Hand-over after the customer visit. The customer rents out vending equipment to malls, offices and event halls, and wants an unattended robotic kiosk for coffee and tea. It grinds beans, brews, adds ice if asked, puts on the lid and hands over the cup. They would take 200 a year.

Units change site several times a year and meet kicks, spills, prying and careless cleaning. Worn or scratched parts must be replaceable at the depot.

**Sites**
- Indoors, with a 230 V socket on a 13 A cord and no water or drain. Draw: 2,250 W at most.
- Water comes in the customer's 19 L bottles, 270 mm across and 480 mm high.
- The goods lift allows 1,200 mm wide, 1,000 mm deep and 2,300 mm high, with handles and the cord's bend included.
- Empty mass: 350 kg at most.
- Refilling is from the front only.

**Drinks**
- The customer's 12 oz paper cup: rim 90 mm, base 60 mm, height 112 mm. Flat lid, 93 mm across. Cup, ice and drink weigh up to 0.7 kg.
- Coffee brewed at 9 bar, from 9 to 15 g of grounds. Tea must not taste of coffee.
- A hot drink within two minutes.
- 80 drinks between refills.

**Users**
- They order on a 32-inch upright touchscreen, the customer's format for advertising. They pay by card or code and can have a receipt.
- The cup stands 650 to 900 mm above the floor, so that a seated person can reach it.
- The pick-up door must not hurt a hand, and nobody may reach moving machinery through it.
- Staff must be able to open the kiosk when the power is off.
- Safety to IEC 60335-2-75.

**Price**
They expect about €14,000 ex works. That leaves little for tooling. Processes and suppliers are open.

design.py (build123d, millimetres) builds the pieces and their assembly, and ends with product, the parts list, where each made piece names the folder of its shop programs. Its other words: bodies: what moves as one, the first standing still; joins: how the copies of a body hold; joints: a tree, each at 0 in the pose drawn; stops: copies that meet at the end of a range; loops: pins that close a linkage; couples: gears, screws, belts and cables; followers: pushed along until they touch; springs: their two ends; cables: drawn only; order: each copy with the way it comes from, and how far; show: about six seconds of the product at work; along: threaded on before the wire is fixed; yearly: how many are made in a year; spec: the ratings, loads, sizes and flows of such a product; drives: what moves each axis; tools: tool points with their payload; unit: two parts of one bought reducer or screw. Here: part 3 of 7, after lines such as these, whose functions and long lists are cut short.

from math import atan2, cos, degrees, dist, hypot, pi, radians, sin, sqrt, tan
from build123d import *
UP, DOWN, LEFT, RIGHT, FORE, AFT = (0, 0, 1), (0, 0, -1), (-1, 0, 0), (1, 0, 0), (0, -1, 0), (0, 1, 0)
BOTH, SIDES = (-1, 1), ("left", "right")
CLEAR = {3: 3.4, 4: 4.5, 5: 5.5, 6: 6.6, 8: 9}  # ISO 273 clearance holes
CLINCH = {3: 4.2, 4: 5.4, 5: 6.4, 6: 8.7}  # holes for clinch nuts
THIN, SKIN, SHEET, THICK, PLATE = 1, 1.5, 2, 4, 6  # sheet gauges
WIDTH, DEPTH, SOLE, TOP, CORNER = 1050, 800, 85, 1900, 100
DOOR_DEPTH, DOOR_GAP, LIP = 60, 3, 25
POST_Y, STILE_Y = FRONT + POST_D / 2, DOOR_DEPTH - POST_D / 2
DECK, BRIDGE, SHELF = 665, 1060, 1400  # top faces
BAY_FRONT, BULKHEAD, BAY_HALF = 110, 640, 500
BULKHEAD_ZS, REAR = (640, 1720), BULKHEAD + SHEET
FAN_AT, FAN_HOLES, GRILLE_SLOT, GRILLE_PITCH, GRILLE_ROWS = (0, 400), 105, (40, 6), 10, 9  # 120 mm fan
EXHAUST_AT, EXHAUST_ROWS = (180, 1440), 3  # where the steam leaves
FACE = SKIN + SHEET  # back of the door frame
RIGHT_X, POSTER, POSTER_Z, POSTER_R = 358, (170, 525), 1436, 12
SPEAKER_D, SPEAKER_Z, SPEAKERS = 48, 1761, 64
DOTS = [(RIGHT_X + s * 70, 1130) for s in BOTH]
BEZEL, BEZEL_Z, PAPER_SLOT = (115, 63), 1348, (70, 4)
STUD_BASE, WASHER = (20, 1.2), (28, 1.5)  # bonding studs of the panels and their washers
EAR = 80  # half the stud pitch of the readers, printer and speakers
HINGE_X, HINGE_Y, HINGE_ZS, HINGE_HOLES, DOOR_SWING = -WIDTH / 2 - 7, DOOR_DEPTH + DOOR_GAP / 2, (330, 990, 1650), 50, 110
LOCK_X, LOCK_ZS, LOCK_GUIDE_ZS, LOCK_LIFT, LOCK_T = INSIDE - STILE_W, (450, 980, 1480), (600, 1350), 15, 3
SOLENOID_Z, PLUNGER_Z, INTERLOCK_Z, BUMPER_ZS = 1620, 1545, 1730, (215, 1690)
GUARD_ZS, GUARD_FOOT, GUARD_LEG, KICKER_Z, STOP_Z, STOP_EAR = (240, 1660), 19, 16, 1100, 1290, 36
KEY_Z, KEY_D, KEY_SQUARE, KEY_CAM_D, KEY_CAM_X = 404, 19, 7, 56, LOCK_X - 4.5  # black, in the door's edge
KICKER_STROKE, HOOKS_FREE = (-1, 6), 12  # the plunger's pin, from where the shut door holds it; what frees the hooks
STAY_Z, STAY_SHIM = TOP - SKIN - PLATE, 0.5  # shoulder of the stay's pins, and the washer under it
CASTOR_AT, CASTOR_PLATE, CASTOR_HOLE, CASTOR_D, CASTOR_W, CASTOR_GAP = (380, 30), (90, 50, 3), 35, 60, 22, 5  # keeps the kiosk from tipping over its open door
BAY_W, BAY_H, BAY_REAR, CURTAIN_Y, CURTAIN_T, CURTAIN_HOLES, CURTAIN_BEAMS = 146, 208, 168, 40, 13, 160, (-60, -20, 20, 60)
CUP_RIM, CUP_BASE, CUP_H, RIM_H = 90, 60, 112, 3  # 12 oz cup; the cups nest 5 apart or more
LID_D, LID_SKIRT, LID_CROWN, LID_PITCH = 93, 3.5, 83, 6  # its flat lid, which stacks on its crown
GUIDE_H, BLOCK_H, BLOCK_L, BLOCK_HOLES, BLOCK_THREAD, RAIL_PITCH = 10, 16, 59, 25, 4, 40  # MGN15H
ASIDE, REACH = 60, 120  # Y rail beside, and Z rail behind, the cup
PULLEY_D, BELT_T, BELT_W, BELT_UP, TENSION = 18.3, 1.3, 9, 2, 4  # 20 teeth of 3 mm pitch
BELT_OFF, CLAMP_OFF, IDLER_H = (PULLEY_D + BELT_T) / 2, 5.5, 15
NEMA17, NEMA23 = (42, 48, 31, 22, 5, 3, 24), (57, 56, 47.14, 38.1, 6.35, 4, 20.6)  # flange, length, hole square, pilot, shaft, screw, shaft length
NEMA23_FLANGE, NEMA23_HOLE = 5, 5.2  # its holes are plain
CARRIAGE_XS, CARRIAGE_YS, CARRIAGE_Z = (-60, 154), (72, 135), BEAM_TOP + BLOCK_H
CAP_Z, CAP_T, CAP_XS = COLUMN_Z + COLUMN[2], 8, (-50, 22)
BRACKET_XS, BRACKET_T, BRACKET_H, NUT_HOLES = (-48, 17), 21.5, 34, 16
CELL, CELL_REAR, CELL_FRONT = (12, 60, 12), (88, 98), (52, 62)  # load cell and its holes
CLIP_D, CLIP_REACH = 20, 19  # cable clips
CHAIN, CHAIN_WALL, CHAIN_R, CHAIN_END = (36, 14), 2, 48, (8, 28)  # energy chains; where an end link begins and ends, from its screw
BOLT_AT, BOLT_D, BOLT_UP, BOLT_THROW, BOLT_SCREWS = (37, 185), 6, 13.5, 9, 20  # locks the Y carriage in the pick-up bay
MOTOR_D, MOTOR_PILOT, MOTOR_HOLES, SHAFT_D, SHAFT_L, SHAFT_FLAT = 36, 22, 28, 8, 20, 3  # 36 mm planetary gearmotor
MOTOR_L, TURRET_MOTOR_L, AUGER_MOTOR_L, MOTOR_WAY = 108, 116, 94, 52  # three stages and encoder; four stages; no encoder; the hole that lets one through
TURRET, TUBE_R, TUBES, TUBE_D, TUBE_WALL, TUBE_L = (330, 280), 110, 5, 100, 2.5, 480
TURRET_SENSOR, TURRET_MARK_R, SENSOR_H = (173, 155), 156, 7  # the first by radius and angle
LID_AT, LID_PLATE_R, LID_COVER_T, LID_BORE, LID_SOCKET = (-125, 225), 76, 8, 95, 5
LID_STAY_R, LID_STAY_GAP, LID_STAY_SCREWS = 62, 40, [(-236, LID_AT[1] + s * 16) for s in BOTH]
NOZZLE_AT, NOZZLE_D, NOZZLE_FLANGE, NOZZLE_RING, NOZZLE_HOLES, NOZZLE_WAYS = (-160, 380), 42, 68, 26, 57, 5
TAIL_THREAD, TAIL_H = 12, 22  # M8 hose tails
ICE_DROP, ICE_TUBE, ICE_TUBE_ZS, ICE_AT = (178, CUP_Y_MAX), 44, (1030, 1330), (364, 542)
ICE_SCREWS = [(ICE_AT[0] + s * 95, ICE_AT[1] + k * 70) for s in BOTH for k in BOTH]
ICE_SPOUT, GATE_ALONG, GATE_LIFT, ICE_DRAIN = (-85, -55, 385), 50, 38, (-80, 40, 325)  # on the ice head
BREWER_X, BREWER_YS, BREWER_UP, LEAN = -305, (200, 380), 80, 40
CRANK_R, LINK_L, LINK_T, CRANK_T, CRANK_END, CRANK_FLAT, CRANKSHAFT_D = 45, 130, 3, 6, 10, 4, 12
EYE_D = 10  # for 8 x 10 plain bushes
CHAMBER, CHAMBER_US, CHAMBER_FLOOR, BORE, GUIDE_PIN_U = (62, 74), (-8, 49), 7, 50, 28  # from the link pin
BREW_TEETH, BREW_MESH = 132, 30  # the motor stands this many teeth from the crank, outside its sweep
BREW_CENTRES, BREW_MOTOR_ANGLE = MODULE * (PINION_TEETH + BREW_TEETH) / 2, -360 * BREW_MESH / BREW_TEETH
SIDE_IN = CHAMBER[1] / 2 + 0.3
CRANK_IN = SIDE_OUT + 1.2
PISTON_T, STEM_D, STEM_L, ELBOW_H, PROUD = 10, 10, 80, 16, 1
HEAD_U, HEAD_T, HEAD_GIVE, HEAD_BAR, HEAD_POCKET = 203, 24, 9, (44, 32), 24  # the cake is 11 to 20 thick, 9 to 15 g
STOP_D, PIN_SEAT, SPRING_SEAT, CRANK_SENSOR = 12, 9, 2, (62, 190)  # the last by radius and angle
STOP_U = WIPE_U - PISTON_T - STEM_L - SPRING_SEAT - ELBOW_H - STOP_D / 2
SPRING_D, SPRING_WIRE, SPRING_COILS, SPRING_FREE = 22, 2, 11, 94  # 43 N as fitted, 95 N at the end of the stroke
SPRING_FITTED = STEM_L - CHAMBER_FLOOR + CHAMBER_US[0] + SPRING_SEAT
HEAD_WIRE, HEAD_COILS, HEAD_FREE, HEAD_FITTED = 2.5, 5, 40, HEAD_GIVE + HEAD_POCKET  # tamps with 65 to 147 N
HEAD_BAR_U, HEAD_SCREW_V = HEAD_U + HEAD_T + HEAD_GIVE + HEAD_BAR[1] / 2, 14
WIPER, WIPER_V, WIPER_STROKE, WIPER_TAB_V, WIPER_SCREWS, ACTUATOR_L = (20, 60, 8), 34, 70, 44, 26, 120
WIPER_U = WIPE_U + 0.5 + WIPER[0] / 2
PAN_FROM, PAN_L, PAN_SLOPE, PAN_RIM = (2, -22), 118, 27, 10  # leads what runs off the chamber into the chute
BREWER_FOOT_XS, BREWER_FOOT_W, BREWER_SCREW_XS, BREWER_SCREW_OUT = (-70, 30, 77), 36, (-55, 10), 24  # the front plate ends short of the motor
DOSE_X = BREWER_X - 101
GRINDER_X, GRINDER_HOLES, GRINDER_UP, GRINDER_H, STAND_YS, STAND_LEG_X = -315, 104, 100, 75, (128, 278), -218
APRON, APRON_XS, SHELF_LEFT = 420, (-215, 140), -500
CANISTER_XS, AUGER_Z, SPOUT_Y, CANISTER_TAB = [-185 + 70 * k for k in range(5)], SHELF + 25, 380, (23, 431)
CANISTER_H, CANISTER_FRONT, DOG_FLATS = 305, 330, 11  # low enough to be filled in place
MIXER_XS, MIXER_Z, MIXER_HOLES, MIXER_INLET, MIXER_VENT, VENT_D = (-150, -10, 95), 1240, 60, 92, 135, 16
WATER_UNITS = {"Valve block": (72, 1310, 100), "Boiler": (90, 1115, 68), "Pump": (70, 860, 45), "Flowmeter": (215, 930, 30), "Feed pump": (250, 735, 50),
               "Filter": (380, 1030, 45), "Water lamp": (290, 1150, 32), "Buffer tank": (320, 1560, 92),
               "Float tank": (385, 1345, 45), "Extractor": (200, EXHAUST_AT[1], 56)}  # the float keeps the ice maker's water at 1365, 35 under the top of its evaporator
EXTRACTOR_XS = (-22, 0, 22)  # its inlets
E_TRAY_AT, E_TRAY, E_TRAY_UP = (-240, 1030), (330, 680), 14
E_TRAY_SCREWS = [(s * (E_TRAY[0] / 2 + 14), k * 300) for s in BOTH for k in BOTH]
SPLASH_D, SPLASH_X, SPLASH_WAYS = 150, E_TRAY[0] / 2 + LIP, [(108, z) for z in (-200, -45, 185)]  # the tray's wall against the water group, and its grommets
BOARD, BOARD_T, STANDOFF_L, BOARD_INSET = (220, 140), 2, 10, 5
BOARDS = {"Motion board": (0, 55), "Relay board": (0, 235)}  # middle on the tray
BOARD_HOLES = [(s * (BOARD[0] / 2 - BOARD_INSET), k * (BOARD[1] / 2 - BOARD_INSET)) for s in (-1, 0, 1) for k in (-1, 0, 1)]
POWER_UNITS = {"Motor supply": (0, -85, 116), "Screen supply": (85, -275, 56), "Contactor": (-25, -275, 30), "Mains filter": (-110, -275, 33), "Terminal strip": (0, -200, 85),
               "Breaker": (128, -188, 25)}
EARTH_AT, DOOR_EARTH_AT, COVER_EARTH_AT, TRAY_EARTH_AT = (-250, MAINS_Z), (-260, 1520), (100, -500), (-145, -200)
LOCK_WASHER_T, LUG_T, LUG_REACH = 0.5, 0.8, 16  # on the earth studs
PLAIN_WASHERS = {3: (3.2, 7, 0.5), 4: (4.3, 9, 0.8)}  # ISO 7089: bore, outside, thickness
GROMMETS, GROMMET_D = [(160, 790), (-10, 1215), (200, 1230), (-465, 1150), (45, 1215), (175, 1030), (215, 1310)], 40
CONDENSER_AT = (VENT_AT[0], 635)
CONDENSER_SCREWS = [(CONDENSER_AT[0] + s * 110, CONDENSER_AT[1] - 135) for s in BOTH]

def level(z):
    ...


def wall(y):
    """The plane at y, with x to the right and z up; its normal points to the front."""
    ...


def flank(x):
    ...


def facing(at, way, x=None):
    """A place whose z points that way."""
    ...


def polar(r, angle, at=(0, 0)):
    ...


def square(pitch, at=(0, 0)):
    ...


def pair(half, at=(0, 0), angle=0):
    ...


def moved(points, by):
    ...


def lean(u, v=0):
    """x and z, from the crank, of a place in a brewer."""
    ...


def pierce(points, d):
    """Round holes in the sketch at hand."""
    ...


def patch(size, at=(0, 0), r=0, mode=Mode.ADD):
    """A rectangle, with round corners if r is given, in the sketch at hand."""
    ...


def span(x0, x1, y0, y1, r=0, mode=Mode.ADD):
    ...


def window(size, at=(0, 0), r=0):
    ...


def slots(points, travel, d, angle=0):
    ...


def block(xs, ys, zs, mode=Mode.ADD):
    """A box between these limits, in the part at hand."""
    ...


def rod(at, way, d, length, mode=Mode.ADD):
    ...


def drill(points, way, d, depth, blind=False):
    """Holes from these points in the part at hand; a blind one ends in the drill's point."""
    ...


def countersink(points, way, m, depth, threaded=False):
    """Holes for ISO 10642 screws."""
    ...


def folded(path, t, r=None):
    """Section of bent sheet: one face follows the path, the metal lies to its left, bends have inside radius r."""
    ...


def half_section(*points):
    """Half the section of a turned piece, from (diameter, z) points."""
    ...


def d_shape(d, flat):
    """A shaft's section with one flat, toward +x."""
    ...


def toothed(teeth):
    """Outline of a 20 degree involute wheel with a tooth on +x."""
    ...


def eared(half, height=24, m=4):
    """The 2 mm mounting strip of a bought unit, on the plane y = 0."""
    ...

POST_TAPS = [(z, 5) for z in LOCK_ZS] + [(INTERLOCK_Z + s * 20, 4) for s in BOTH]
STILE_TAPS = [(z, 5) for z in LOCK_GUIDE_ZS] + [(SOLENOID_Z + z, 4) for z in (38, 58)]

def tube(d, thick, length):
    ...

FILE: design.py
def make_lid_stay():
    """Holds the lid tube upright, from the grinder stand."""
    with BuildPart() as part:
        with BuildSketch():
            Circle(LID_STAY_R)
            span(LID_STAY_SCREWS[0][0] - LID_AT[0] - 10, 0, -26, 26, r=5)
            pierce([(0, 0)], TUBE_D + 0.6)
            span(-LID_STAY_GAP / 2, LID_STAY_GAP / 2, -TUBE_D, 0, mode=Mode.SUBTRACT)
            pierce(moved(LID_STAY_SCREWS, (-LID_AT[0], -LID_AT[1])), CLEAR[4])
        extrude(amount=SHEET)
    return part.part


NOZZLES = [polar(NOZZLE_RING / 2, 90 + 360 * k / NOZZLE_WAYS) for k in range(NOZZLE_WAYS)]


def make_nozzle_head():
    with BuildPart() as part:
        revolve(half_section((0, -30), (NOZZLE_D - 6, -30), (NOZZLE_D, -27), (NOZZLE_D, 0), (NOZZLE_FLANGE, 0), (NOZZLE_FLANGE, PLATE), (0, PLATE)))
        drill([(x, y, PLATE) for x, y in NOZZLES], DOWN, 8, TAIL_THREAD + 4, "tapped")  # for the hose tails
        drill([(x, y, PLATE) for x, y in NOZZLES], DOWN, 5, PLATE + 30)
        drill([(x, y, PLATE) for x, y in pair(NOZZLE_HOLES / 2)], DOWN, CLEAR[4], PLATE)
    return part.part


# Brewer

def brewer_plate(*corners):
    """What both side plates have, as a sketch; the corners close the outline on the motor's side."""
    top, foot = HEAD_BAR_U + HEAD_BAR[1] / 2, 2 * THICK - BREWER_UP
    with BuildSketch() as outline:
        Polygon((BREWER_FOOT_XS[0], foot), (corners[0][0], foot), *corners, lean(20, 26), lean(top, 26), lean(top, -26), lean(80, -26), align=None)
        fillet([v for v in outline.vertices() if v.Y > foot + 1], 8)
        slots([lean(LINK_L + GUIDE_PIN_U / 2)], 2 * CRANK_R + GUIDE_PIN_U + 4, 8.4, 90 + LEAN)
        pierce([(0, 0)], 14)
        pierce([lean(STOP_U)], 8.15)
        pierce([lean(HEAD_BAR_U, s * HEAD_SCREW_V) for s in BOTH], CLEAR[5])
    return outline.sketch


def make_brewer_side():
    """The rear plate: it carries the motor, and on its tab the wiper."""
    (x0, _, x1), motor, tab = BREWER_FOOT_XS, polar(BREW_CENTRES, LEAN + BREW_MOTOR_ANGLE), Rot(0, -LEAN, 0) * Pos(0, 0, WIPER_U)
    with BuildPart() as part:
        with BuildSketch(wall(0)):
            add(brewer_plate((x1, -30)))
            pierce([motor], MOTOR_PILOT + 0.2)
            pierce(pair(MOTOR_HOLES / 2, motor, LEAN + BREW_MOTOR_ANGLE + 90), 3.2)
        extrude(amount=-THICK)
        extrude(flank(x0) * folded([(0, 2 * THICK + 1 - BREWER_UP), (0, -BREWER_UP), (THICK + BREWER_FOOT_W, -BREWER_UP)], THICK), x1 - x0, dir=RIGHT)
        extrude(tab * folded([(20, 0), (WIPER_TAB_V, 0), (WIPER_TAB_V, -SIDE_IN - WIPER_SCREWS / 2 - 7)], THICK), 16, both=True)
        drill([(x, THICK + BREWER_SCREW_OUT, -BREWER_UP) for x in BREWER_SCREW_XS], UP, CLEAR[5], THICK)
        for ys, d in (([0], 13), ([-WIPER_SCREWS / 2, WIPER_SCREWS / 2], 3)):
            drill([(tab * Pos(WIPER_TAB_V, y - SIDE_IN, 0)).position for y in ys], (cos(radians(LEAN)), 0, sin(radians(LEAN))), d, THICK)
    return part.part


def make_brewer_front():
    x0, x1, _ = BREWER_FOOT_XS
    with BuildPart() as part:
        with BuildSketch(wall(0)):
            add(brewer_plate((x1, 0)))
            pierce([polar(*CRANK_SENSOR)], 4)
        extrude(amount=-THICK)
        extrude(flank(x0) * folded([(-BREWER_FOOT_W, -BREWER_UP), (THICK, -BREWER_UP), (THICK, 2 * THICK + 1 - BREWER_UP)], THICK), x1 - x0, dir=RIGHT)
        drill([(x, -BREWER_SCREW_OUT, -BREWER_UP) for x in BREWER_SCREW_XS], UP, CLEAR[5], THICK)
    return part.part


def make_brewer_pan():
    with BuildPart() as part:
        extrude(flank(-PAN_L) * folded([(SKIN - SIDE_IN, PAN_RIM), (SKIN - SIDE_IN, 0), (SIDE_IN, 0), (SIDE_IN, PAN_RIM)], SKIN), PAN_L, dir=RIGHT)
    return part.part


def make_wiper():
    """Pushes the spent cake off the piston, which stands proud of the chamber at the bottom of the stroke."""
    with BuildPart() as part:
        with BuildSketch():
            patch(WIPER[:2], r=1)
        extrude(amount=WIPER[2])
        countersink([(0, 0, WIPER[2])], DOWN, 4, WIPER[2])
    return part.part


def make_chamber():
    low, high = CHAMBER_US
    with BuildPart() as part:
        with BuildSketch(level(low)):
            patch(CHAMBER, r=4)
            pierce([(0, 0)], STEM_D + 0.2)
        extrude(amount=high - low)
        revolve(half_section((0, CHAMBER_FLOOR), (BORE, CHAMBER_FLOOR), (BORE, high - 1), (BORE + 2, high), (0, high)), mode=Mode.SUBTRACT)
        drill([(0, 0, low)], UP, SPRING_D + 0.5, SPRING_SEAT)
        for s in BOTH:
            drill([(0, s * CHAMBER[1] / 2, 0)], (0, -s, 0), 8.01, PIN_SEAT)  # carries the pin's shoulder
            drill([(0, s * CHAMBER[1] / 2, 0)], (0, -s, 0), 6, PIN_SEAT + 14.5, "tapped")
            drill([(0, s * CHAMBER[1] / 2, GUIDE_PIN_U)], (0, -s, 0), 7.97, 7, True)
    return part.part


FILTER_D, FILTER_SCREWS, SEAL_AT, SEAL_ROOT, SEAL_GROOVE = 45, pair(17), 5.8, BORE - 4.2, 3.15
LOBES, LOBE_D = square(18.4), 16  # spread the water behind the filter


def plunger(thick, stem):
    """A piston with a filter seat in its face, an O-ring groove and a hollow stem."""
    d, groove = BORE - 0.2, [thick - SEAL_AT + s * SEAL_GROOVE / 2 for s in BOTH]
    with BuildPart() as part:
        revolve(half_section((6, -stem), (STEM_D, -stem), (STEM_D, 0), (d, 0), (d, groove[0]), (SEAL_ROOT, groove[0]), (SEAL_ROOT, groove[1]), (d, groove[1]), (d, thick - 0.5), (d - 1, thick),
                             (FILTER_D, thick), (FILTER_D, thick - 2), (20, thick - 2), (20, thick - 3), (5, thick - 3), (5, 10 - stem), (6, 10 - stem)))
        drill([(x, y, thick - 2) for x, y in LOBES], DOWN, LOBE_D, 1)
        drill([(x, y, thick - 2) for x, y in FILTER_SCREWS], DOWN, 3, 5.7, "tapped")
    return part.part


def make_piston():
    """The water comes in through its stem; afterwards the valve vents the chamber to the waste tank."""
    return plunger(PISTON_T, STEM_L)


def make_brew_head():
    """Gives way to the dose, so that the crank always reaches dead centre; under pressure it lies against the bar."""
    return plunger(HEAD_T, HEAD_GIVE + HEAD_BAR[1])


def make_head_bar():
    with BuildPart() as part:
        with BuildSketch():
            patch((HEAD_BAR[0], 2 * SIDE_IN), r=2)
            pierce([(0, 0)], STEM_D + 0.1)
        extrude(amount=HEAD_BAR[1] / 2, both=True)
        drill([(0, 0, -HEAD_BAR[1] / 2)], UP, SPRING_D + 1, HEAD_POCKET)
        for s in BOTH:
            drill([(k * HEAD_SCREW_V, s * SIDE_IN, 0) for k in BOTH], (0, -s, 0), 5, 12, "tapped")
    return part.part


def stepped(d, half, end_d, end):
    """A shaft with a smaller, chamfered step at each end, in the part at hand."""
    side = [(d, half), (end_d, half), (end_d, half + end - 0.5), (end_d - 1, half + end), (0, half + end)]
    revolve(half_section(*[(a, -z) for a, z in side[::-1]], *side))


def make_stop_bar():
    with BuildPart() as part:
        stepped(STOP_D, SIDE_IN, 8, THICK - 0.2)
    return part.part


def make_crankshaft():
    with BuildPart() as part:
        stepped(CRANKSHAFT_D - 0.05, CRANK_IN, CRANK_END + 0.05, CRANK_T)
        for z in (CRANK_IN, -CRANK_IN - CRANK_T):
            block((CRANK_FLAT, CRANK_END), (-CRANK_END, CRANK_END), (z, z + CRANK_T), Mode.SUBTRACT)
    return part.part


def crank_holes():
    extrude(d_shape(CRANK_END, CRANK_FLAT), CRANK_T, mode=Mode.SUBTRACT)
    drill([(CRANK_R, 0, 0)], UP, 6, CRANK_T)


def make_brew_crank():
    with BuildPart() as part:
        with BuildSketch():
            SlotCenterPoint((CRANK_R / 2, 0), (0, 0), 22)
        extrude(amount=CRANK_T)
        crank_holes()
    return part.part


def make_crank_gear():
    with BuildPart() as part:
        extrude(toothed(BREW_TEETH), CRANK_T, dir=UP)
        crank_holes()
    return part.part


def make_brew_link():
    with BuildPart() as part:
        with BuildSketch(wall(0)):
            SlotCenterPoint((LINK_L / 2, 0), (0, 0), 20)
            pierce([(0, 0), (LINK_L, 0)], EYE_D)
        extrude(amount=-LINK_T)
    return part.part


def make_spring_seat():
    """The elbow clamps it to the end of the stem."""
    with BuildPart() as part:
        revolve(half_section((CLEAR[6], -SPRING_SEAT), (SPRING_D, -SPRING_SEAT), (SPRING_D, 0), (17.5, 0), (17.5, 3.5), (16.5, 4), (STEM_D + 0.1, 4), (STEM_D + 0.1, 0), (CLEAR[6], 0)))
    return part.part


def make_piston_spring():
    return tube(SPRING_D, SPRING_WIRE, SPRING_FITTED)


def make_head_spring():
    return tube(SPRING_D, HEAD_WIRE, HEAD_FITTED)


# Electrics

def make_electronics_tray():
    half, web = E_TRAY[0] / 2, E_TRAY_UP - SKIN
    with BuildPart() as part:
        extrude(folded([(-half - LIP, 0), (-half, 0), (-half, web), (half, web), (half, 0), (SPLASH_X, 0), (SPLASH_X, SPLASH_D)], SKIN), E_TRAY[1] / 2, both=True)
        drill([(SPLASH_X, y, z) for y, z in SPLASH_WAYS], LEFT, GROMMET_D, SKIN)
        drill([(x, 0, z) for x, z in E_TRAY_SCREWS], AFT, CLEAR[4], SKIN)
        drill([(x, web, z) for at in BOARDS.values() for x, z in moved(BOARD_HOLES, at)], AFT, CLINCH[3], SKIN)  # for M3 standoffs
        drill([(x, web, z) for *at, ear in POWER_UNITS.values() for x, z in pair(ear, at)], AFT, CLINCH[3], SKIN)
        drill([(TRAY_EARTH_AT[0], web, TRAY_EARTH_AT[1])], AFT, 4, SKIN)  # for an M4 clinch stud
    return part.part


def board():
    with BuildPart() as part:
        with BuildSketch():
            Rectangle(*BOARD)
            pierce(BOARD_HOLES, 3.2)
        extrude(amount=BOARD_T)
    return part.part


def make_motion_board():
    return board()


def make_relay_board():
    return board()


# Bought units, drawn to their catalogue sizes

def fastener(name):
    """Screws, nuts and studs by their piece's name, such as "Cap M3x10"."""
    kind, size = name.rsplit(" ", 1)
    m, length = (*map(int, size[1:].split("x")), 0)[:2]
    with BuildPart() as part:
        if kind in ("Cap", "Button", "Black button", "Security screw", "Countersunk", "Set screw"):
            across, high = {"Cap": ({3: 5.5, 4: 7, 5: 8.5, 6: 10, 8: 13}[m], m), "Countersunk": (2.24 * m, 0), "Set screw": (m, 0)}.get(kind, (1.9 * m, 0.55 * m))
            head = {"Cap": [(m, 0), (across, 0), (across, high)], "Countersunk": [(m, -0.62 * m), (across, 0)], "Set screw": [(m, 0)]}.get(kind, [(m, 0), (across, 0), (across, 0.15 * high), (0.87 * across, 0.55 * high), (0.45 * across, high)])
            revolve(half_section((0, -length), (0.77 * m, -length), (m, 0.12 * m - length), *head, (0, high)))
            with BuildSketch(level(high)):
                RegularPolygon((0.4 if kind == "Cap" else 0.26) * m, 6, major_radius=False)
            extrude(amount=-0.4 * m, mode=Mode.SUBTRACT)
            if kind == "Security screw":
                rod((0, 0, 0), UP, 0.2 * m, high)
        elif kind == "Thumb screw":
            high = 2 * m + 1.5
            revolve(half_section((0, -length), (0.77 * m, -length), (m, 0.12 * m - length), (m, 0), (2 * m, 0), (2 * m, high - 4), (4 * m, high - 4), (4 * m, high), (0, high)))
        elif kind in ("Hose tail", "Small hose tail"):
            bore, stem, barb = (4.2, 5.3, 6) if kind == "Hose tail" else (3, 4.2, 5)
            revolve(half_section((bore, -length), (m, -length), (m, 0), (stem, 0), (stem, 12), (barb, 12), (stem, 17), (barb, 17), (stem - 0.3, TAIL_H), (bore, TAIL_H)))
            with BuildSketch():
                RegularPolygon(5, 6, major_radius=False)
                pierce([(0, 0)], bore)
            extrude(amount=5)
        elif kind in ("Wave washer", "Shim washer"):
            revolve(half_section((m + 0.4, 0), (15, 0), (15, STAY_SHIM), (m + 0.4, STAY_SHIM)))  # the wave washer as it is squeezed
        elif kind in ("Stud", "Bonding stud"):
            rod((0, 0, 0), UP, m, length)
            if kind == "Bonding stud":
                rod((0, 0, 0), UP, *STUD_BASE)
        elif kind == "Clinch nut":
            across, high = {3: (6.3, 1.5), 4: (7.9, 2), 5: (8.7, 2), 6: (11, 4)}[m]
            revolve(half_section((m, -0.9), (CLINCH[m], -0.9), (CLINCH[m], 0), (across, 0), (across, high), (m, high)))
        elif kind == "Insert":
            revolve(half_section((m, -length), (m + 1, -length), (m + 1, 0), (m, 0)))
        elif kind == "Plain washer":
            bore, across, high = PLAIN_WASHERS[m]
            revolve(half_section((bore, 0), (across, 0), (across, high), (bore, high)))
        elif kind == "Cable clip":
            rod((CLIP_REACH, -6, CLIP_D / 2 + 2), AFT, CLIP_D + 4, 12)
            block((-6, CLIP_REACH), (-6, 6), (0, SKIN))
            drill([(CLIP_REACH, -6, CLIP_D / 2 + 2)], AFT, CLIP_D, 12)
            drill([(0, 0, 0)], UP, CLEAR[m], SKIN)
        elif kind in ("Lock washer", "Earth lug"):
            with BuildSketch():
                Circle(m)
                if kind == "Earth lug":
                    span(-1.5, 1.5, 0, LUG_REACH / 2 + 1)
                pierce([(0, 0)], 1.075 * m)
            extrude(amount=LUG_T if kind == "Earth lug" else LOCK_WASHER_T)
            if kind == "Earth lug":
                rod((0, LUG_REACH / 2, 2.1), AFT, 4, LUG_REACH / 2)
        elif kind == "Washer":
            revolve(half_section((1.075 * m, 0), (WASHER[0], 0), WASHER, (1.075 * m, WASHER[1])))
        else:
            flats, high = {4: (7, 3.2), 5: (8, 2.5 if kind == "Thin nut" else 4.7), 16: (20, 5), 19: (22, 3)}[m]
            with BuildSketch():
                RegularPolygon(flats / 2, 6, major_radius=False)
                pierce([(0, 0)], m)
            extrude(amount=high)
            if kind == "Lock nut":
                revolve(half_section((m, high), (7.5, high), (6.4, high + 1.5), (m, high + 1.5)))
    return part.part


def turned(*points):
    with BuildPart() as part:
        revolve(half_section(*points))
    return part.part


def shoulder_thread(d, length):
    """The thread under a shoulder, and its length: as ISO 7379, or the short one of the shortest screws."""
    m, thread = {6: (5, 9.5), 8: (6, 11)}[d]
    return m, thread if length > 4 else m - 0.5


def shoulder_screw(d, length):
    """Its origin is on the face that the shoulder seats on."""
    m, thread = shoulder_thread(d, length)
    head, top = {6: 10, 8: 13}[d], length + d / 2 + 1.5
    with BuildPart() as part:
        revolve(half_section((0, -thread), (m, -thread), (m, 0), (d - 0.02, 0), (d - 0.02, length), (head, length), (head, top), (0, top)))
        with BuildSketch(level(top)):
            RegularPolygon(d / 4, 6, major_radius=False)
        extrude(amount=-3, mode=Mode.SUBTRACT)
    return part.part


def dowel(d, length):
    return turned((0, 0), (0.8 * d, 0), (d, 0.1 * d), (d, length - 0.1 * d), (0.8 * d, length), (0, length))


def ring(inside, outside, high):
    return tube(outside, (outside - inside) / 2, high)


def make_o_ring():
    with BuildPart() as part:
        Torus(24, 1.25)
    return part.part


def make_grommet(t):
    return turned((GROMMET_D - 6, -2), (GROMMET_D + 4, -2), (GROMMET_D + 4, 0), (GROMMET_D, 0), (GROMMET_D, t), (GROMMET_D + 1.6, t), (GROMMET_D - 2, t + 2), (GROMMET_D - 6, t + 2))

def make_hinge_leaf(side):
    """side 1: the cabinet's leaf, with the pin; -1: the door's leaf."""
    with BuildPart() as part:
        block((4, 7), sorted((side * 6.5, side * 36)), (-40, 40))
        for z0, z1 in ((-40, -15), (15.2, 40)) if side > 0 else ((-15, 15),):
            rod((0, 0, z0), UP, 12, z1 - z0)
            block((2, 7), sorted((0, side * 7)), (z0, z1))
        rod((0, 0, -40), UP, 6 + 0.1 * (side < 0), 80, Mode.ADD if side > 0 else Mode.SUBTRACT)
        drill([(4, (POST_Y if side > 0 else STILE_Y) - HINGE_Y, s * HINGE_HOLES / 2) for s in BOTH], RIGHT, CLEAR[5], 3)
    return part.part


def make_castor():
    """Its origin is on the door's underside; the wheel is a piece of its own."""
    (length, deep, thick), axle, cheek = CASTOR_PLATE, CASTOR_GAP + CASTOR_D / 2 - SOLE, CASTOR_W / 2 + 1
    with BuildPart() as part:
        block((-length / 2, length / 2), (-deep / 2, deep / 2), (-thick, 0))
        for s in BOTH:
            block(sorted((s * cheek, s * (cheek + 3))), (-10, 10), (axle - 10, -thick))
        rod((-cheek - 3, 0, axle), RIGHT, 8, 2 * cheek + 6)
        drill([(s * CASTOR_HOLE, 0, 0) for s in BOTH], DOWN, CLEAR[6], thick)
    return part.part


def make_solenoid():
    with BuildPart() as part:
        block((-32, 0), (-15, 15), (-30, 30))
        block((-2, 0), (-10, 10), (30, 66))
        drill([(0, 0, z - SOLENOID_Z) for z, _ in STILE_TAPS[2:]], LEFT, CLEAR[4], 2)
        drill([(-15, 0, -30)], UP, 10.2, 52)
    return part.part


def make_solenoid_plunger():
    z = PLUNGER_Z - SOLENOID_Z
    with BuildPart() as part:
        rod((-15, 0, z + 10), UP, 10, 70)
        block((-20.5, -3.5), (-7, 7), (z - 10, z + 10))
        drill([(-3.5, 0, z)], LEFT, CLEAR[4], 17)
    return part.part


def make_interlock():
    with BuildPart() as part:
        block((-8, 0), (-15, 17), (-28, 28))
        rod((-3, -15, 0), FORE, 5, POST_Y - DOOR_DEPTH - 15)
        drill([(0, 0, z - INTERLOCK_Z) for z, _ in POST_TAPS[3:]], LEFT, CLEAR[4], 8)
    return part.part


def make_stop_button():
    with BuildPart() as part:
        block((-50, 0), (-6, 42), (-26, 26))
        block((-2, 0), (-6, 8), (-STOP_EAR - 7, STOP_EAR + 7))
        with Locations(facing((-29, -6, 0), FORE)):
            add(turned((0, 0), (22, 0), (22, 11), (40, 11), (40, 17), (30, 21), (0, 22)))
        drill([(0, 0, s * STOP_EAR) for s in BOTH], LEFT, CLEAR[4], 2)
    return part.part


def make_kicker():
    """Pushes the unlocked door ajar. Its origin is on the post's front, and its z points into the post."""
    return turned((4.1, 0), (8, 0), (8, 30), (0, 30), (0, 12 - KICKER_STROKE[0]), (6.1, 12 - KICKER_STROKE[0]), (6.1, 8 - KICKER_STROKE[1]), (4.1, 8 - KICKER_STROKE[1]))


def make_kicker_pin():
    return turned((0, SKIN - DOOR_GAP), (3, SKIN - DOOR_GAP), (4, SKIN - DOOR_GAP + 0.5), (4, 8), (6, 8), (6, 12), (0, 12))


def make_key_lock():
    """Its origin is on the door's edge, and its z points inward."""
    length = WIDTH / 2 - KEY_CAM_X - 0.5
    return turned((12.1, -2), (KEY_D + 2, -2), (KEY_D + 4, 0), (KEY_D, 0), (KEY_D, length), (12.1, length))


def make_key_plug():
    length = WIDTH / 2 - KEY_CAM_X
    with BuildPart() as part:
        rod((0, 0, -2), UP, 12, length + 2)
        block((-KEY_SQUARE / 2, KEY_SQUARE / 2), (-KEY_SQUARE / 2, KEY_SQUARE / 2), (length, length + LOCK_T - 0.2))
        block((-4, 4), (-1, 1), (-2, 16), Mode.SUBTRACT)  # keyway
        drill([(0, 0, length + LOCK_T)], DOWN, 4, 9)
    return part.part


def make_bolt_solenoid():
    with BuildPart() as part:
        block((-11, 11), (-15, 15), (-32, 0))
        drill([(0, 0, -28)], UP, 10.2, 12 + BOLT_THROW)
        drill([(0, 0, 0)], DOWN, BOLT_D + 0.1, 28)
        drill([(x, y, 0) for x, y in pair(BOLT_SCREWS / 2, angle=90)], DOWN, 3, 6)
    return part.part


def make_bolt():
    top = PLATE + BOLT_UP
    return turned((0, -28), (10, -28), (10, -16), (BOLT_D, -16), (BOLT_D, top - 1), (BOLT_D - 2, top), (0, top))


def make_wiper_actuator():
    """Its origin is on its flange, and it pushes along z."""
    with BuildPart() as part:
        block((-9, 9), (-WIPER_SCREWS / 2 - 4, WIPER_SCREWS / 2 + 4), (-3, 0))
        block((-9, 9), (-8, 8), (-ACTUATOR_L, 0))
        block((-5.6, 5.6), (-5.6, 5.6), (-14 - WIPER_STROKE, -6), Mode.SUBTRACT)
        block((-4.05, 4.05), (-4.05, 4.05), (-6, 0), Mode.SUBTRACT)
        drill([(x, y, 0) for x, y in pair(WIPER_SCREWS / 2, angle=90)], DOWN, CLEAR[3], 3)
    return part.part


WIPER_ROD = WIPER_TAB_V + THICK - WIPER_V - WIPER[2]


def make_wiper_rod():
    with BuildPart() as part:
        block((-4, 4), (-4, 4), (-14 - WIPER_STROKE, WIPER_ROD))
        block((-5.5, 5.5), (-5.5, 5.5), (-14 - WIPER_STROKE, -6 - WIPER_STROKE))
        drill([(0, 0, WIPER_ROD)], DOWN, 4, 11)
    return part.part


def make_chain_end():
    """The end link of an energy chain, which runs off along +x."""
    (width, high), (near, far) = CHAIN, CHAIN_END
    with BuildPart() as part:
        block((-near, near), (-width / 2, width / 2), (0, CHAIN_WALL))
        block((near, far), (-width / 2, width / 2), (0, high))
        block((near, far), (CHAIN_WALL - width / 2, width / 2 - CHAIN_WALL), (CHAIN_WALL, high - CHAIN_WALL), Mode.SUBTRACT)
        drill([(0, 0, 0)], UP, CLEAR[4], CHAIN_WALL)
    return part.part


def make_computer():
    with BuildPart() as part:
        block((-60, 60), (0, 2), (-60, 60))
        block((-44, 44), (0, 34), (-85, 85))
        for x in range(-40, 41, 10):
            block((x - 1, x + 1), (34, 42), (-80, 80))
        drill([(x, 0, z) for x, z in square(100)], AFT, CLEAR[4], 2)
        for x in (-30, -10, 10, 30):
            for z in (-85, 77):
                block((x - 7, x + 7), (12, 20), (z, z + 8), Mode.SUBTRACT)  # sockets
    return part.part


def boxed(width, depth, high, ear, m=4):
    """A cased unit on its mounting strip."""
    with BuildPart() as part:
        with BuildSketch(wall(0)):
            patch((width, high), r=3)
        extrude(amount=-depth)
        eared(ear, min(24, high), m)
    return part.part


def make_printer():
    with BuildPart() as part:
        add(boxed(124, 45, 84, EAR))
        rod((-29, 58, 0), RIGHT, 64, 58)  # 58 mm paper roll
        block((-PAPER_SLOT[0] / 2, PAPER_SLOT[0] / 2), (-FACE, 0), (-3, 3))
    return part.part


def make_speakers():
    with BuildPart() as part:
        add(boxed(130, 35, 58, EAR))
        for s in BOTH:
            with Locations(facing((s * SPEAKERS / 2, 0, 0), AFT)):
                Cone(20, 7, 9, align=(Align.CENTER, Align.CENTER, Align.MIN), mode=Mode.SUBTRACT)
    return part.part


def make_payment_interface():
    with BuildPart() as part:
        block((-80, 80), (0, 30), (-22, 22))
        drill([(x - RIGHT_X, 0, 0) for x, _ in DOTS], AFT, 5, 10)
    return part.part


def make_light_curtain():
    """Its z points away from the bay's wall, its y along the bar."""
    with BuildPart() as part:
        block((-8, 8), (-CURTAIN_HOLES / 2 - 8, CURTAIN_HOLES / 2 + 8), (0, CURTAIN_T))
        drill([(0, s * CURTAIN_HOLES / 2, 0) for s in BOTH], UP, CLEAR[3], CURTAIN_T)
        drill([(0, z, 0) for z in CURTAIN_BEAMS], UP, 5, 2)
    return part.part


def make_sensor():
    """It senses through a broad side, near the tip, and is fixed with that side toward its mark."""
    with BuildPart() as part:
        block((-6, 21), (-6, 6), (0, SENSOR_H))
        drill([(0, 0, 0)], UP, CLEAR[4], SENSOR_H)
    return part.part


def make_gearmotor(length=MOTOR_L):
    with BuildPart() as part:
        revolve(half_section((0, -length), (30, -length), (34, 2 - length), (34, -38), (MOTOR_D, -38), (MOTOR_D, 0), (MOTOR_PILOT, 0), (MOTOR_PILOT, 2), (SHAFT_D + 0.05, 2), (SHAFT_D + 0.05, -12), (0, -12)))
        block((-6, 6), (-23, -15), (3 - length, 13 - length))  # keyed socket
        drill([(x, y, 0) for x, y in pair(MOTOR_HOLES / 2, angle=90)], DOWN, 3, 7)
    return part.part


def make_gearmotor_shaft():
    with BuildPart() as part:
        revolve(half_section((0, -12), (SHAFT_D, -12), (SHAFT_D, SHAFT_L - 0.4), (SHAFT_D - 0.8, SHAFT_L), (0, SHAFT_L)))
        block((SHAFT_FLAT, SHAFT_D), (-SHAFT_D, SHAFT_D), (3, SHAFT_L), Mode.SUBTRACT)
    return part.part


def make_stepper(motor):
    flange, length, holes, pilot, shaft, m, _ = motor
    with BuildPart() as part:
        for z0, z1, corner in ((-length, 10 - length, 3), (10 - length, -9, 7), (-9, 0, 3)):
            with BuildSketch(level(z0)) as section:
                Rectangle(flange, flange)
                chamfer(section.vertices(), corner)
            extrude(amount=z1 - z0)
        rod((0, 0, 0), UP, pilot, 2)
        block((-8, 8), (flange / 2, flange / 2 + 6), (1 - length, 9 - length))  # keyed socket
        drill([(0, 0, 2)], DOWN, shaft + 0.05, length - 6)
        drill([(x, y, 0) for x, y in square(holes)], DOWN, NEMA23_HOLE if motor == NEMA23 else m, 7)
        if motor == NEMA23:
            with BuildSketch(level(-NEMA23_FLANGE)):
                for at in square(flange):
                    patch((19, 19), at, 4)
            extrude(amount=-length, mode=Mode.SUBTRACT)
    return part.part


def make_stepper_shaft(motor):
    d = motor[4]
    with BuildPart() as part:
        rod((0, 0, 8 - motor[1]), UP, d, motor[1] - 8 + motor[6])
        block((d / 2 - 0.5, d), (-d, d), (2.5, motor[6]), Mode.SUBTRACT)
    return part.part


def belt_wheel(bore, hub=None):
    """A flanged wheel, with its hub between these heights; its teeth are not drawn."""
    with BuildPart() as part:
        revolve(half_section((bore, 0.5), (24, 0.5), (24, 1.5), (PULLEY_D, 1.5), (PULLEY_D, 11.5), (24, 11.5), (24, 12.5), (bore, 12.5)))
        if hub:
            revolve(half_section((bore, hub[0]), (14, hub[0]), (14, hub[1]), (bore, hub[1])))
            drill([(7, 0, sum(hub) / 2)], LEFT, 3, 7)
    return part.part


def make_belt(centres):
    with BuildPart() as part:
        with BuildSketch():
            SlotCenterPoint((centres / 2, 0), (0, 0), PULLEY_D + 2 * BELT_T)
            slots([(centres / 2, 0)], centres, PULLEY_D)
        extrude(amount=BELT_W)
    return part.part


def make_belt_clamp():
    with BuildPart() as part:
        block((-17, 17), (-10, 4), (-14.5, 0))
        block((-17, 17), (-BELT_T / 2, BELT_T / 2), (-14.5, -5), Mode.SUBTRACT)
        drill([(s * BLOCK_HOLES / 2, -CLAMP_OFF, 0) for s in BOTH], DOWN, 3, 8)
    return part.part


def rail_section(play):
    with BuildSketch(flank(0)) as section:
        span(-7.5 - play, 7.5 + play, 0, GUIDE_H + play)
        for s in BOTH:
            window((2, 2 - 2 * play), (s * (7.5 + play), 7))  # ball tracks
    return section.sketch


def make_rail(travel):
    half = (travel + BLOCK_L) // 2 - 1
    with BuildPart() as part:
        extrude(rail_section(0), half, both=True)
        for d, depth in ((3.5, GUIDE_H), (6, 4.5)):
            drill([(k * RAIL_PITCH, 0, GUIDE_H) for k in range(-(half // RAIL_PITCH), half // RAIL_PITCH + 1)], DOWN, d, depth)
    return part.part


def make_rail_block():
    with BuildPart() as part:
        block((-22, 22), (-16, 16), (4, BLOCK_H))
        block((-BLOCK_L / 2, BLOCK_L / 2), (-15.5, 15.5), (4, BLOCK_H - 0.5))  # end caps and wipers
        extrude(rail_section(0.02), BLOCK_L, both=True, mode=Mode.SUBTRACT)
        drill([(x, y, BLOCK_H) for x, y in square(BLOCK_HOLES)], DOWN, 3, BLOCK_THREAD)
    return part.part


SCREW_FOOT = CARRIAGE_Z + 24.5


def make_lead_screw():
    top = CAP_Z + CAP_T - SCREW_FOOT
    return turned((0, 0), (8, 0), (8, top - 5), (5, top - 5), (5, top + 4), (0, top + 4))


def make_lead_nut():
    with BuildPart() as part:
        revolve(half_section((8.1, -11.5), (10.2, -11.5), (10.2, 0), (22, 0), (22, 3.5), (8.1, 3.5)))
        drill([(x, y, 0) for x, y in pair(NUT_HOLES / 2)], UP, CLEAR[3], 3.5)
    return part.part


def make_coupling():
    with BuildPart() as part:
        revolve(half_section((5, -14), (19, -14), (19, 10), (8, 10), (8, 0), (5, 0)))
        for z in (-14, 4):
            block((0, 10), (-0.5, 0.5), (z, z + 6), Mode.SUBTRACT)  # clamping slits
    return part.part


def make_load_cell():
    back = REACH - BLOCK_H
    with BuildPart() as part:
        block((-CELL[0] / 2, CELL[0] / 2), (back - CELL[1], back), (0, CELL[2]))
        drill([(0, y, 0) for y in CELL_REAR], UP, CLEAR[3], CELL[2])
        drill([(0, y, 0) for y in CELL_FRONT], UP, 3, CELL[2])
        drill([(-CELL[0] / 2, y, CELL[2] / 2) for y in (71, 77)], RIGHT, 8, CELL[0])
    return part.part


def make_cup():
    return turned((0, 4), (CUP_BASE - 2, 4), (CUP_BASE - 2, 0), (CUP_BASE, 0), (CUP_RIM - 4, CUP_H - RIM_H), (CUP_RIM, CUP_H - RIM_H), (CUP_RIM, CUP_H), (CUP_RIM - 5, CUP_H), (CUP_BASE - 0.6, 5), (0, 5))


def make_lid():
    return turned((0, RIM_H), (LID_CROWN - 7, RIM_H), (LID_CROWN - 7, 0), (LID_CROWN, 0), (LID_CROWN, RIM_H), (CUP_RIM, RIM_H), (CUP_RIM, 0), (LID_D, 0), (LID_D, LID_SKIRT),
                  (LID_CROWN, LID_SKIRT), (LID_CROWN, LID_PITCH), (LID_CROWN - 7, LID_PITCH), (LID_CROWN - 7, LID_SKIRT), (0, LID_SKIRT))


def make_elbow():
    with BuildPart() as part:
        revolve(half_section((0, -ELBOW_H), (12, -ELBOW_H), (12, -4), (18, -4), (18, 0), (6, 0), (6, 8), (0, 8)))
        rod((0, 0, -10), RIGHT, 10, 18)
        drill([(0, 0, 8)], DOWN, 3.5, 19)
        drill([(18, 0, -10)], LEFT, 6, 18)
    return part.part


def make_filter_disc():
    with BuildPart() as part:
        rod((0, 0, 0), DOWN, FILTER_D - 0.1, 2)
        countersink([(x, y, 0) for x, y in FILTER_SCREWS], DOWN, 3, 2)
    return part.part


def make_grinder():
    """Its origin is level with the top of its motor; its flange lies lower, on the stand."""
    spout, foot = DOSE_X - GRINDER_X, -GRINDER_UP
    with BuildPart() as part:
        revolve(half_section((0, -130), (70, -130), (80, -122), (80, foot), (118, foot), (118, foot + 4), (80, foot + 4), (80, 0), (88, 4), (88, 58), (92, 58), (92, GRINDER_H), (0, GRINDER_H)))
        block((spout - 11, -40), (-11, 11), (8, 40))
        rod((spout, 0, 8), DOWN, 22, 83 + GRINDER_UP)
        revolve(half_section((0, -100), (12.1, -100), (12.1, 16), (70, 16), (70, 34.2), (36, 34.2), (50, GRINDER_H - 15), (50, GRINDER_H), (0, GRINDER_H)), mode=Mode.SUBTRACT)
        block((spout - 8, -30), (-8, 8), (16, 34), Mode.SUBTRACT)
        drill([(spout, 0, 20)], DOWN, 18, 110 + GRINDER_UP)
        drill([(x, y, foot) for x, y in pair(GRINDER_HOLES / 2, angle=90)], UP, CLEAR[4], 4)
    return part.part


def make_grinder_burr():
    return turned((0, -100), (12, -100), (12, 17), (64, 17), (64, 34), (56, 34), (38, 30), (18, 30), (14, 55), (0, 55))


def make_hopper():
    with BuildPart() as part:
        for t, mode in ((0, Mode.ADD), (2, Mode.SUBTRACT)):
            with BuildSketch(level(8 + t)):
                patch((64 - 2 * t, 64 - 2 * t), r=12 - t)
            with BuildSketch(level(80)):
                patch((200 - 2 * t, 168 - 2 * t), (-40, 0), 12 - t)
            loft(ruled=True, mode=mode)
            with BuildSketch(level(80)):
                patch((200 - 2 * t, 168 - 2 * t), (-40, 0), 12 - t)
            extrude(amount=160 - t, mode=mode)
        revolve(half_section((0, -14), (49.8, -14), (49.8, 0), (60, 0), (60, 8), (0, 8)))
        drill([(0, 0, -14)], UP, 45, 25)
    return part.part


def canister_body(t):
    """The outside of a canister, or the room within a wall of t: a trough for the auger, and a top that overhangs the spout."""
    front, back = CANISTER_FRONT - BULKHEAD + t, -5 - 5 * t
    with BuildPart() as part:
        with BuildSketch(wall(back)):
            Polygon(*[(s * (x - t), z) for s in BOTH for x, z in ((18, 6 * t), (18, 45), (33, 90), (33, CANISTER_H - t))[::-s]][::-1], align=None)
        extrude(amount=back - front)
        with BuildSketch(flank(0)):
            Polygon((0, 0), (0, CANISTER_H), (front, CANISTER_H), (front, 170 + t), (t - 200, 60 + t), (t - 200, 0), align=None)
        extrude(amount=40, both=True, mode=Mode.INTERSECT)
    return part.part


def make_canister(drop):
    """Its origin is on the bulkhead; the spout ends this far under the shelf."""
    axis, spout, (tab_x, tab_y) = AUGER_Z - SHELF, SPOUT_Y - BULKHEAD, CANISTER_TAB
    with BuildPart() as part:
        block((tab_x - 9, tab_x + 9), (tab_y - BULKHEAD - 7, -190), (0, 3))
        for t, mode in ((0, Mode.ADD), (2, Mode.SUBTRACT)):
            add(canister_body(t), mode=mode)
            rod((0, -190, axis), FORE, 25 - 2 * t, -190 - spout + 11 - t, mode)
            rod((0, spout, axis + 6 - t), DOWN, 20 - 2 * t, axis + 6 + drop, mode)
        drill([(0, 0, axis)], FORE, 16.2, 20)
        drill([(tab_x, tab_y - BULKHEAD, 0)], UP, CLEAR[4], 3)
    return part.part


def make_auger():
    """Its z runs from the bulkhead toward the spout."""
    with BuildPart() as part:
        revolve(half_section((0, 4), (16, 4), (16, 15.2), (19, 15.2), (19, 22), (7, 22), (7, 235), (0, 235)))
        with Locations(*[Location((0, 0, z), (20, 0, 0)) for z in range(40, 235, 21)]):
            Cylinder(9.5, 2)  # the flight
        with BuildSketch(level(4)):
            RegularPolygon(DOG_FLATS / 2 + 0.2, 6, major_radius=False)
        extrude(amount=15, mode=Mode.SUBTRACT)
        revolve(half_section((0, 4), (DOG_FLATS + 4, 4), (DOG_FLATS, 6), (0, 6)), mode=Mode.SUBTRACT)
    return part.part


def make_auger_dog():
    """A pointed hexagon on the motor's shaft. If the flats don't meet, its spring gives way, and it snaps in as the motor starts; the spring is not drawn"""
    with BuildPart() as part:
        with BuildSketch(level(4)):
            RegularPolygon(DOG_FLATS / 2, 6, major_radius=False)
        extrude(amount=SHAFT_L - 4)
        revolve(half_section((0, 4), (DOG_FLATS + 3, 4), (DOG_FLATS + 3, SHAFT_L - 4), (SHAFT_D + 1, SHAFT_L), (0, SHAFT_L)), mode=Mode.INTERSECT)
        extrude(d_shape(SHAFT_D, SHAFT_FLAT), SHAFT_L, mode=Mode.SUBTRACT)
    return part.part


BOWL_Y, MIXER_OUTLET = -52, (0, -58, -42)


def make_mixer():
    """The steam trap on the bowl has a slot for the powder; the extractor draws air down through it."""
    with BuildPart() as part:
        block((-38, 38), (-3, 0), (-25, 25))
        rod((0, 0, 0), AFT, 36, 65)
        rod((0, -14, MIXER_INLET), AFT, 9, 34)
        rod((0, -14, MIXER_VENT), AFT, VENT_D, 34)
        for t, mode in ((0, Mode.ADD), (2, Mode.SUBTRACT)):
            with Locations((0, BOWL_Y, 0)):
                add(turned((0, 10), (30 - 2 * t, 10), (30 - 2 * t, 42), (100 - 2 * t, 85), (100 - 2 * t, MIXER_VENT + 10 - t), (0, MIXER_VENT + 10 - t)), mode=mode)
            rod((0, -3 - 10 * t, 0), FORE, 46 - 3 * t, 68 - 11 * t, mode)
            rod(MIXER_OUTLET, UP, 9 - 2 * t, 28, mode)
        with BuildSketch(level(MIXER_VENT)):
            with Locations((0, SPOUT_Y - APRON)):
                SlotOverall(91, 20)
        extrude(amount=10, mode=Mode.SUBTRACT)
        drill([(0, 20, MIXER_INLET)], FORE, 5, 30)
        drill([(0, 20, MIXER_VENT)], FORE, VENT_D - 3, 30)
        drill([(0, -24, 0)], AFT, 4.05, 70)
        drill([(s * MIXER_HOLES / 2, -3, 0) for s in BOTH], AFT, CLEAR[4], 3)
    return part.part


def make_whipper():
    with BuildPart() as part:
        revolve(half_section((0, -46), (4, -46), (4, 28), (32, 28), (32, 30), (8, 30), (8, 38), (0, 38)))
        with Locations((0, 0, 33)):
            Box(30, 2, 6)
            Box(2, 30, 6)
    return part.part


ICE_MOUTH = Vector(ICE_DROP[0] - ICE_AT[0], ICE_DROP[1] - ICE_AT[1], ICE_TUBE_ZS[1] - BRIDGE + 2)
ICE_WAY = ICE_MOUTH + Vector(0, 0, 35) - Vector(ICE_SPOUT)
GATE = Plane(Vector(ICE_SPOUT) + ICE_WAY.normalized() * GATE_ALONG, ICE_WAY, ICE_WAY.cross(Vector(UP)).cross(ICE_WAY)).location  # x down the spout, z the gate's lift


def make_ice_head():
    """Gear case, chilled auger tube, insulated bin with its drain, and the spout with the gate's housing and solenoid."""
    with BuildPart() as housing:
        block((-5, 5), (-24, 24), (-24, 24 + GATE_LIFT))
        rod((0, 0, 24 + GATE_LIFT), UP, 28, 55)
    with BuildPart() as room:
        block((-1.2, 1.2), (-20.3, 20.3), (-20, 20 + GATE_LIFT))
        rod((0, 0, 20), UP, 6.2, 2 * GATE_LIFT + 18)
    with BuildPart() as part:
        block((-105, 105), (-82, 82), (0, 3))
        block((-80, 80), (-55, 55), (3, 60))
        rod((0, 0, 60), UP, 120, 280)
        with BuildSketch(level(340)):
            patch((226, 170), r=25)
        extrude(amount=270)
        add(GATE * housing.part)
        for d, mode in ((40, Mode.ADD), (35, Mode.SUBTRACT)):
            rod(ICE_SPOUT, tuple(ICE_WAY), d, ICE_WAY.length, mode)
            rod(ICE_MOUTH, UP, d + 2, 35 + d / 2 + 2, mode)
        add(GATE * room.part, mode=Mode.SUBTRACT)
        with BuildSketch(level(360)):
            patch((186, 130), r=10)
        extrude(amount=230, mode=Mode.SUBTRACT)
        rod(ICE_DRAIN, UP, 9, 20)
        drill([ICE_DRAIN], UP, 5, 40)
        block((-123, -113), (15, 45), (540, 570))  # bin-full switch
        drill([(0, 0, 30)], UP, 50.2, 330)
        drill([(a, b, 0) for a, b in moved(ICE_SCREWS, (-ICE_AT[0], -ICE_AT[1]))], UP, CLEAR[5], 3)
    return part.part


def make_ice_gate():
    """Shut, it keeps the ice in the bin while the auger runs; it lifts for as long as a portion takes."""
    with BuildPart() as part:
        block((-1, 1), (-20, 20), (-20, 20))
        rod((0, 0, 20), UP, 6, GATE_LIFT + 15)
    return part.part


def make_ice_auger():
    with BuildPart() as part:
        revolve(half_section((0, 30), (50, 30), (50, 60), (32, 60), (32, 340), (50, 340), (50, 360), (12, 360), (12, 540), (0, 540)))
        with Locations(*[Location((0, 0, z), (15, 0, 0)) for z in range(80, 330, 30)]):
            Cylinder(24.5, 5)  # the flight
        rod((-58, 0, 390), RIGHT, 8, 116)
        rod((0, -58, 480), AFT, 8, 116)
    return part.part


def make_condensing_unit():
    with BuildPart() as part:
        block((-130, 130), (-150, 150), (0, 3))
        block((-125, 125), (105, 150), (3, 275))
        rod((0, 105, 145), FORE, 220, 40)
        with Locations((0, -35, 3)):
            add(turned((0, 0), (130, 0), (160, 25), (160, 130), (130, 165), (60, 180), (0, 182)))
        drill([(x, y, 0) for x, y in moved(CONDENSER_SCREWS, (-CONDENSER_AT[0], -CONDENSER_AT[1]))], UP, CLEAR[5], 3)
    return part.part


VALVE_XS = (-75, -45, -15, 15, 45, 75)  # two brewers, three mixers, and the choice of hot or cold water
PORTS = {"Valve block": [((x, 18, -30), DOWN) for x in VALVE_XS[:5]] + [((75, 46, 0), AFT), ((75, 18, -30), DOWN), ((15, 46, 0), AFT)],  # outlets, hot in, cold in, vent
         "Boiler": [((0, 58, -85), DOWN), ((25, 70, 85), UP), ((78, 58, 45), RIGHT)],  # in, out, safety valve
         "Pump": [((62, 30, 40), RIGHT), ((-75, 30, 40), LEFT), ((-50, 52, 40), AFT)], "Flowmeter": [((10, 25, 35), UP), ((-10, 25, 35), UP)],
         "Feed pump": [((-40, 26, 0), DOWN), ((-40, 26, 76), UP)], "Filter": [((-45, 42, 32), LEFT), ((0, 42, 62), UP)],
         "Water lamp": [((0, 60, -10), AFT), ((0, 26, 160), UP)], "Buffer tank": [((50, 38, -95), DOWN), ((-55, 38, -95), DOWN), ((-20, 38, -95), DOWN), ((95, 38, 60), RIGHT)],  # the last is its overflow
         "Float tank": [((-15, 38, 55), UP), ((-15, 38, -55), DOWN), ((20, 38, -55), DOWN)], "Extractor": []}  # the tank's in, out and overflow


def make_water_unit(name):
    with BuildPart() as part:
        eared(WATER_UNITS[name][2])
        if name == "Valve block":
            block((-90, 90), (0, 32), (-15, 15))
            for x in VALVE_XS:
                rod((x, 18, 15), UP, 14, 50)
                block((x - 14, x + 14), (4, 36), (22, 58))
        elif name == "Boiler":
            block((-20, 20), (0, 20), (-12, 12))
            with Locations((0, 58, 0)):
                add(turned((0, -70), (70, -70), (88, -60), (88, -7), (110, -7), (110, 7), (88, 7), (88, 60), (70, 70), (0, 70)))
            for x, y in square(70, (0, 58)):
                rod((x, y, -14), UP, 8, 28)
            for x in (-22, -8):
                rod((x, 58, 70), UP, 9, 20)  # heater terminals
            rod((0, 100, 35), AFT, 18, 14)  # thermostat
            rod((40, 58, 45), RIGHT, 18, 24)  # safety valve
        elif name == "Pump":
            block((-28, 28), (0, 54), (10, 66))
            rod((-62, 30, 40), RIGHT, 18, 112)
        elif name == "Flowmeter":
            rod((0, 0, 0), AFT, 44, 36)
        elif name == "Feed pump":
            block((-30, 30), (0, 14), (0, 40))
            rod((-20, 26, 38), RIGHT, 42, 75)
            block((-60, -20), (2, 50), (14, 62))
        elif name == "Filter":
            block((-30, 30), (0, 72), (0, 48))
            with Locations((0, 42, 0)):
                add(turned((0, -250), (50, -250), (66, -235), (66, 0), (0, 0)))
        elif name == "Water lamp":
            block((-12, 12), (0, 12), (-12, 12))
            rod((0, 26, -40), UP, 42, 186)
        elif name == "Float tank":
            block((-35, 35), (0, 60), (-40, 40))
            block((-33, 33), (4, 58), (-38, 38), Mode.SUBTRACT)
        elif name == "Extractor":
            outlet = (EXHAUST_AT[0] - WATER_UNITS[name][0], DEPTH - REAR - 1, 0)
            block((-35, 35), (0, 60), (-35, 35))
            block((-46, 0), (24, 60), (-26, 26))
            for d, mode in ((0, Mode.ADD), (3, Mode.SUBTRACT)):
                rod(outlet, FORE, 46 - d, outlet[1] - 30 + d, mode)
                for x in EXTRACTOR_XS:
                    rod((x, -18, 0), AFT, VENT_D - d, 30, mode)
            block((-32, 32), (8, 57), (-32, 32), Mode.SUBTRACT)
        else:
            block((-80, 80), (0, 72), (-80, 80))
            block((-78, 78), (4, 70), (-78, 78), Mode.SUBTRACT)
            drill([(0, 38, 80)], DOWN, 20, 2)  # air break
        for at, way in PORTS[name]:
            rod(at, tuple(-Vector(way)), 9, 17)
    return part.part


POWER_CASES = {"Motor supply": (215, 30, 115), "Screen supply": (98, 30, 82), "Contactor": (45, 75, 78), "Mains filter": (50, 40, 70), "Terminal strip": (154, 22, 20), "Breaker": (36, 70, 82)}


def make_power_unit(name):
    width, depth, high = POWER_CASES[name]
    with BuildPart() as part:
        add(boxed(width, depth, high, POWER_UNITS[name][2], 3))
        for k in range(-(width // 24), width // 24 + 1):
            block((10 * k - 3, 10 * k + 3), (depth - 4, depth), (2 - high / 2, 10 - high / 2), Mode.SUBTRACT)  # terminals
    return part.part


def make_fan():
    with BuildPart() as part:
        with BuildSketch():
            patch((120, 120), r=6)
            pierce([(0, 0)], 114)
            pierce(square(FAN_HOLES), CLEAR[4])
            Circle(22)
            with PolarLocations(0, 7):
                with Locations((39, 0)):
                    Rectangle(39, 10)
        extrude(amount=-25)
    return part.part
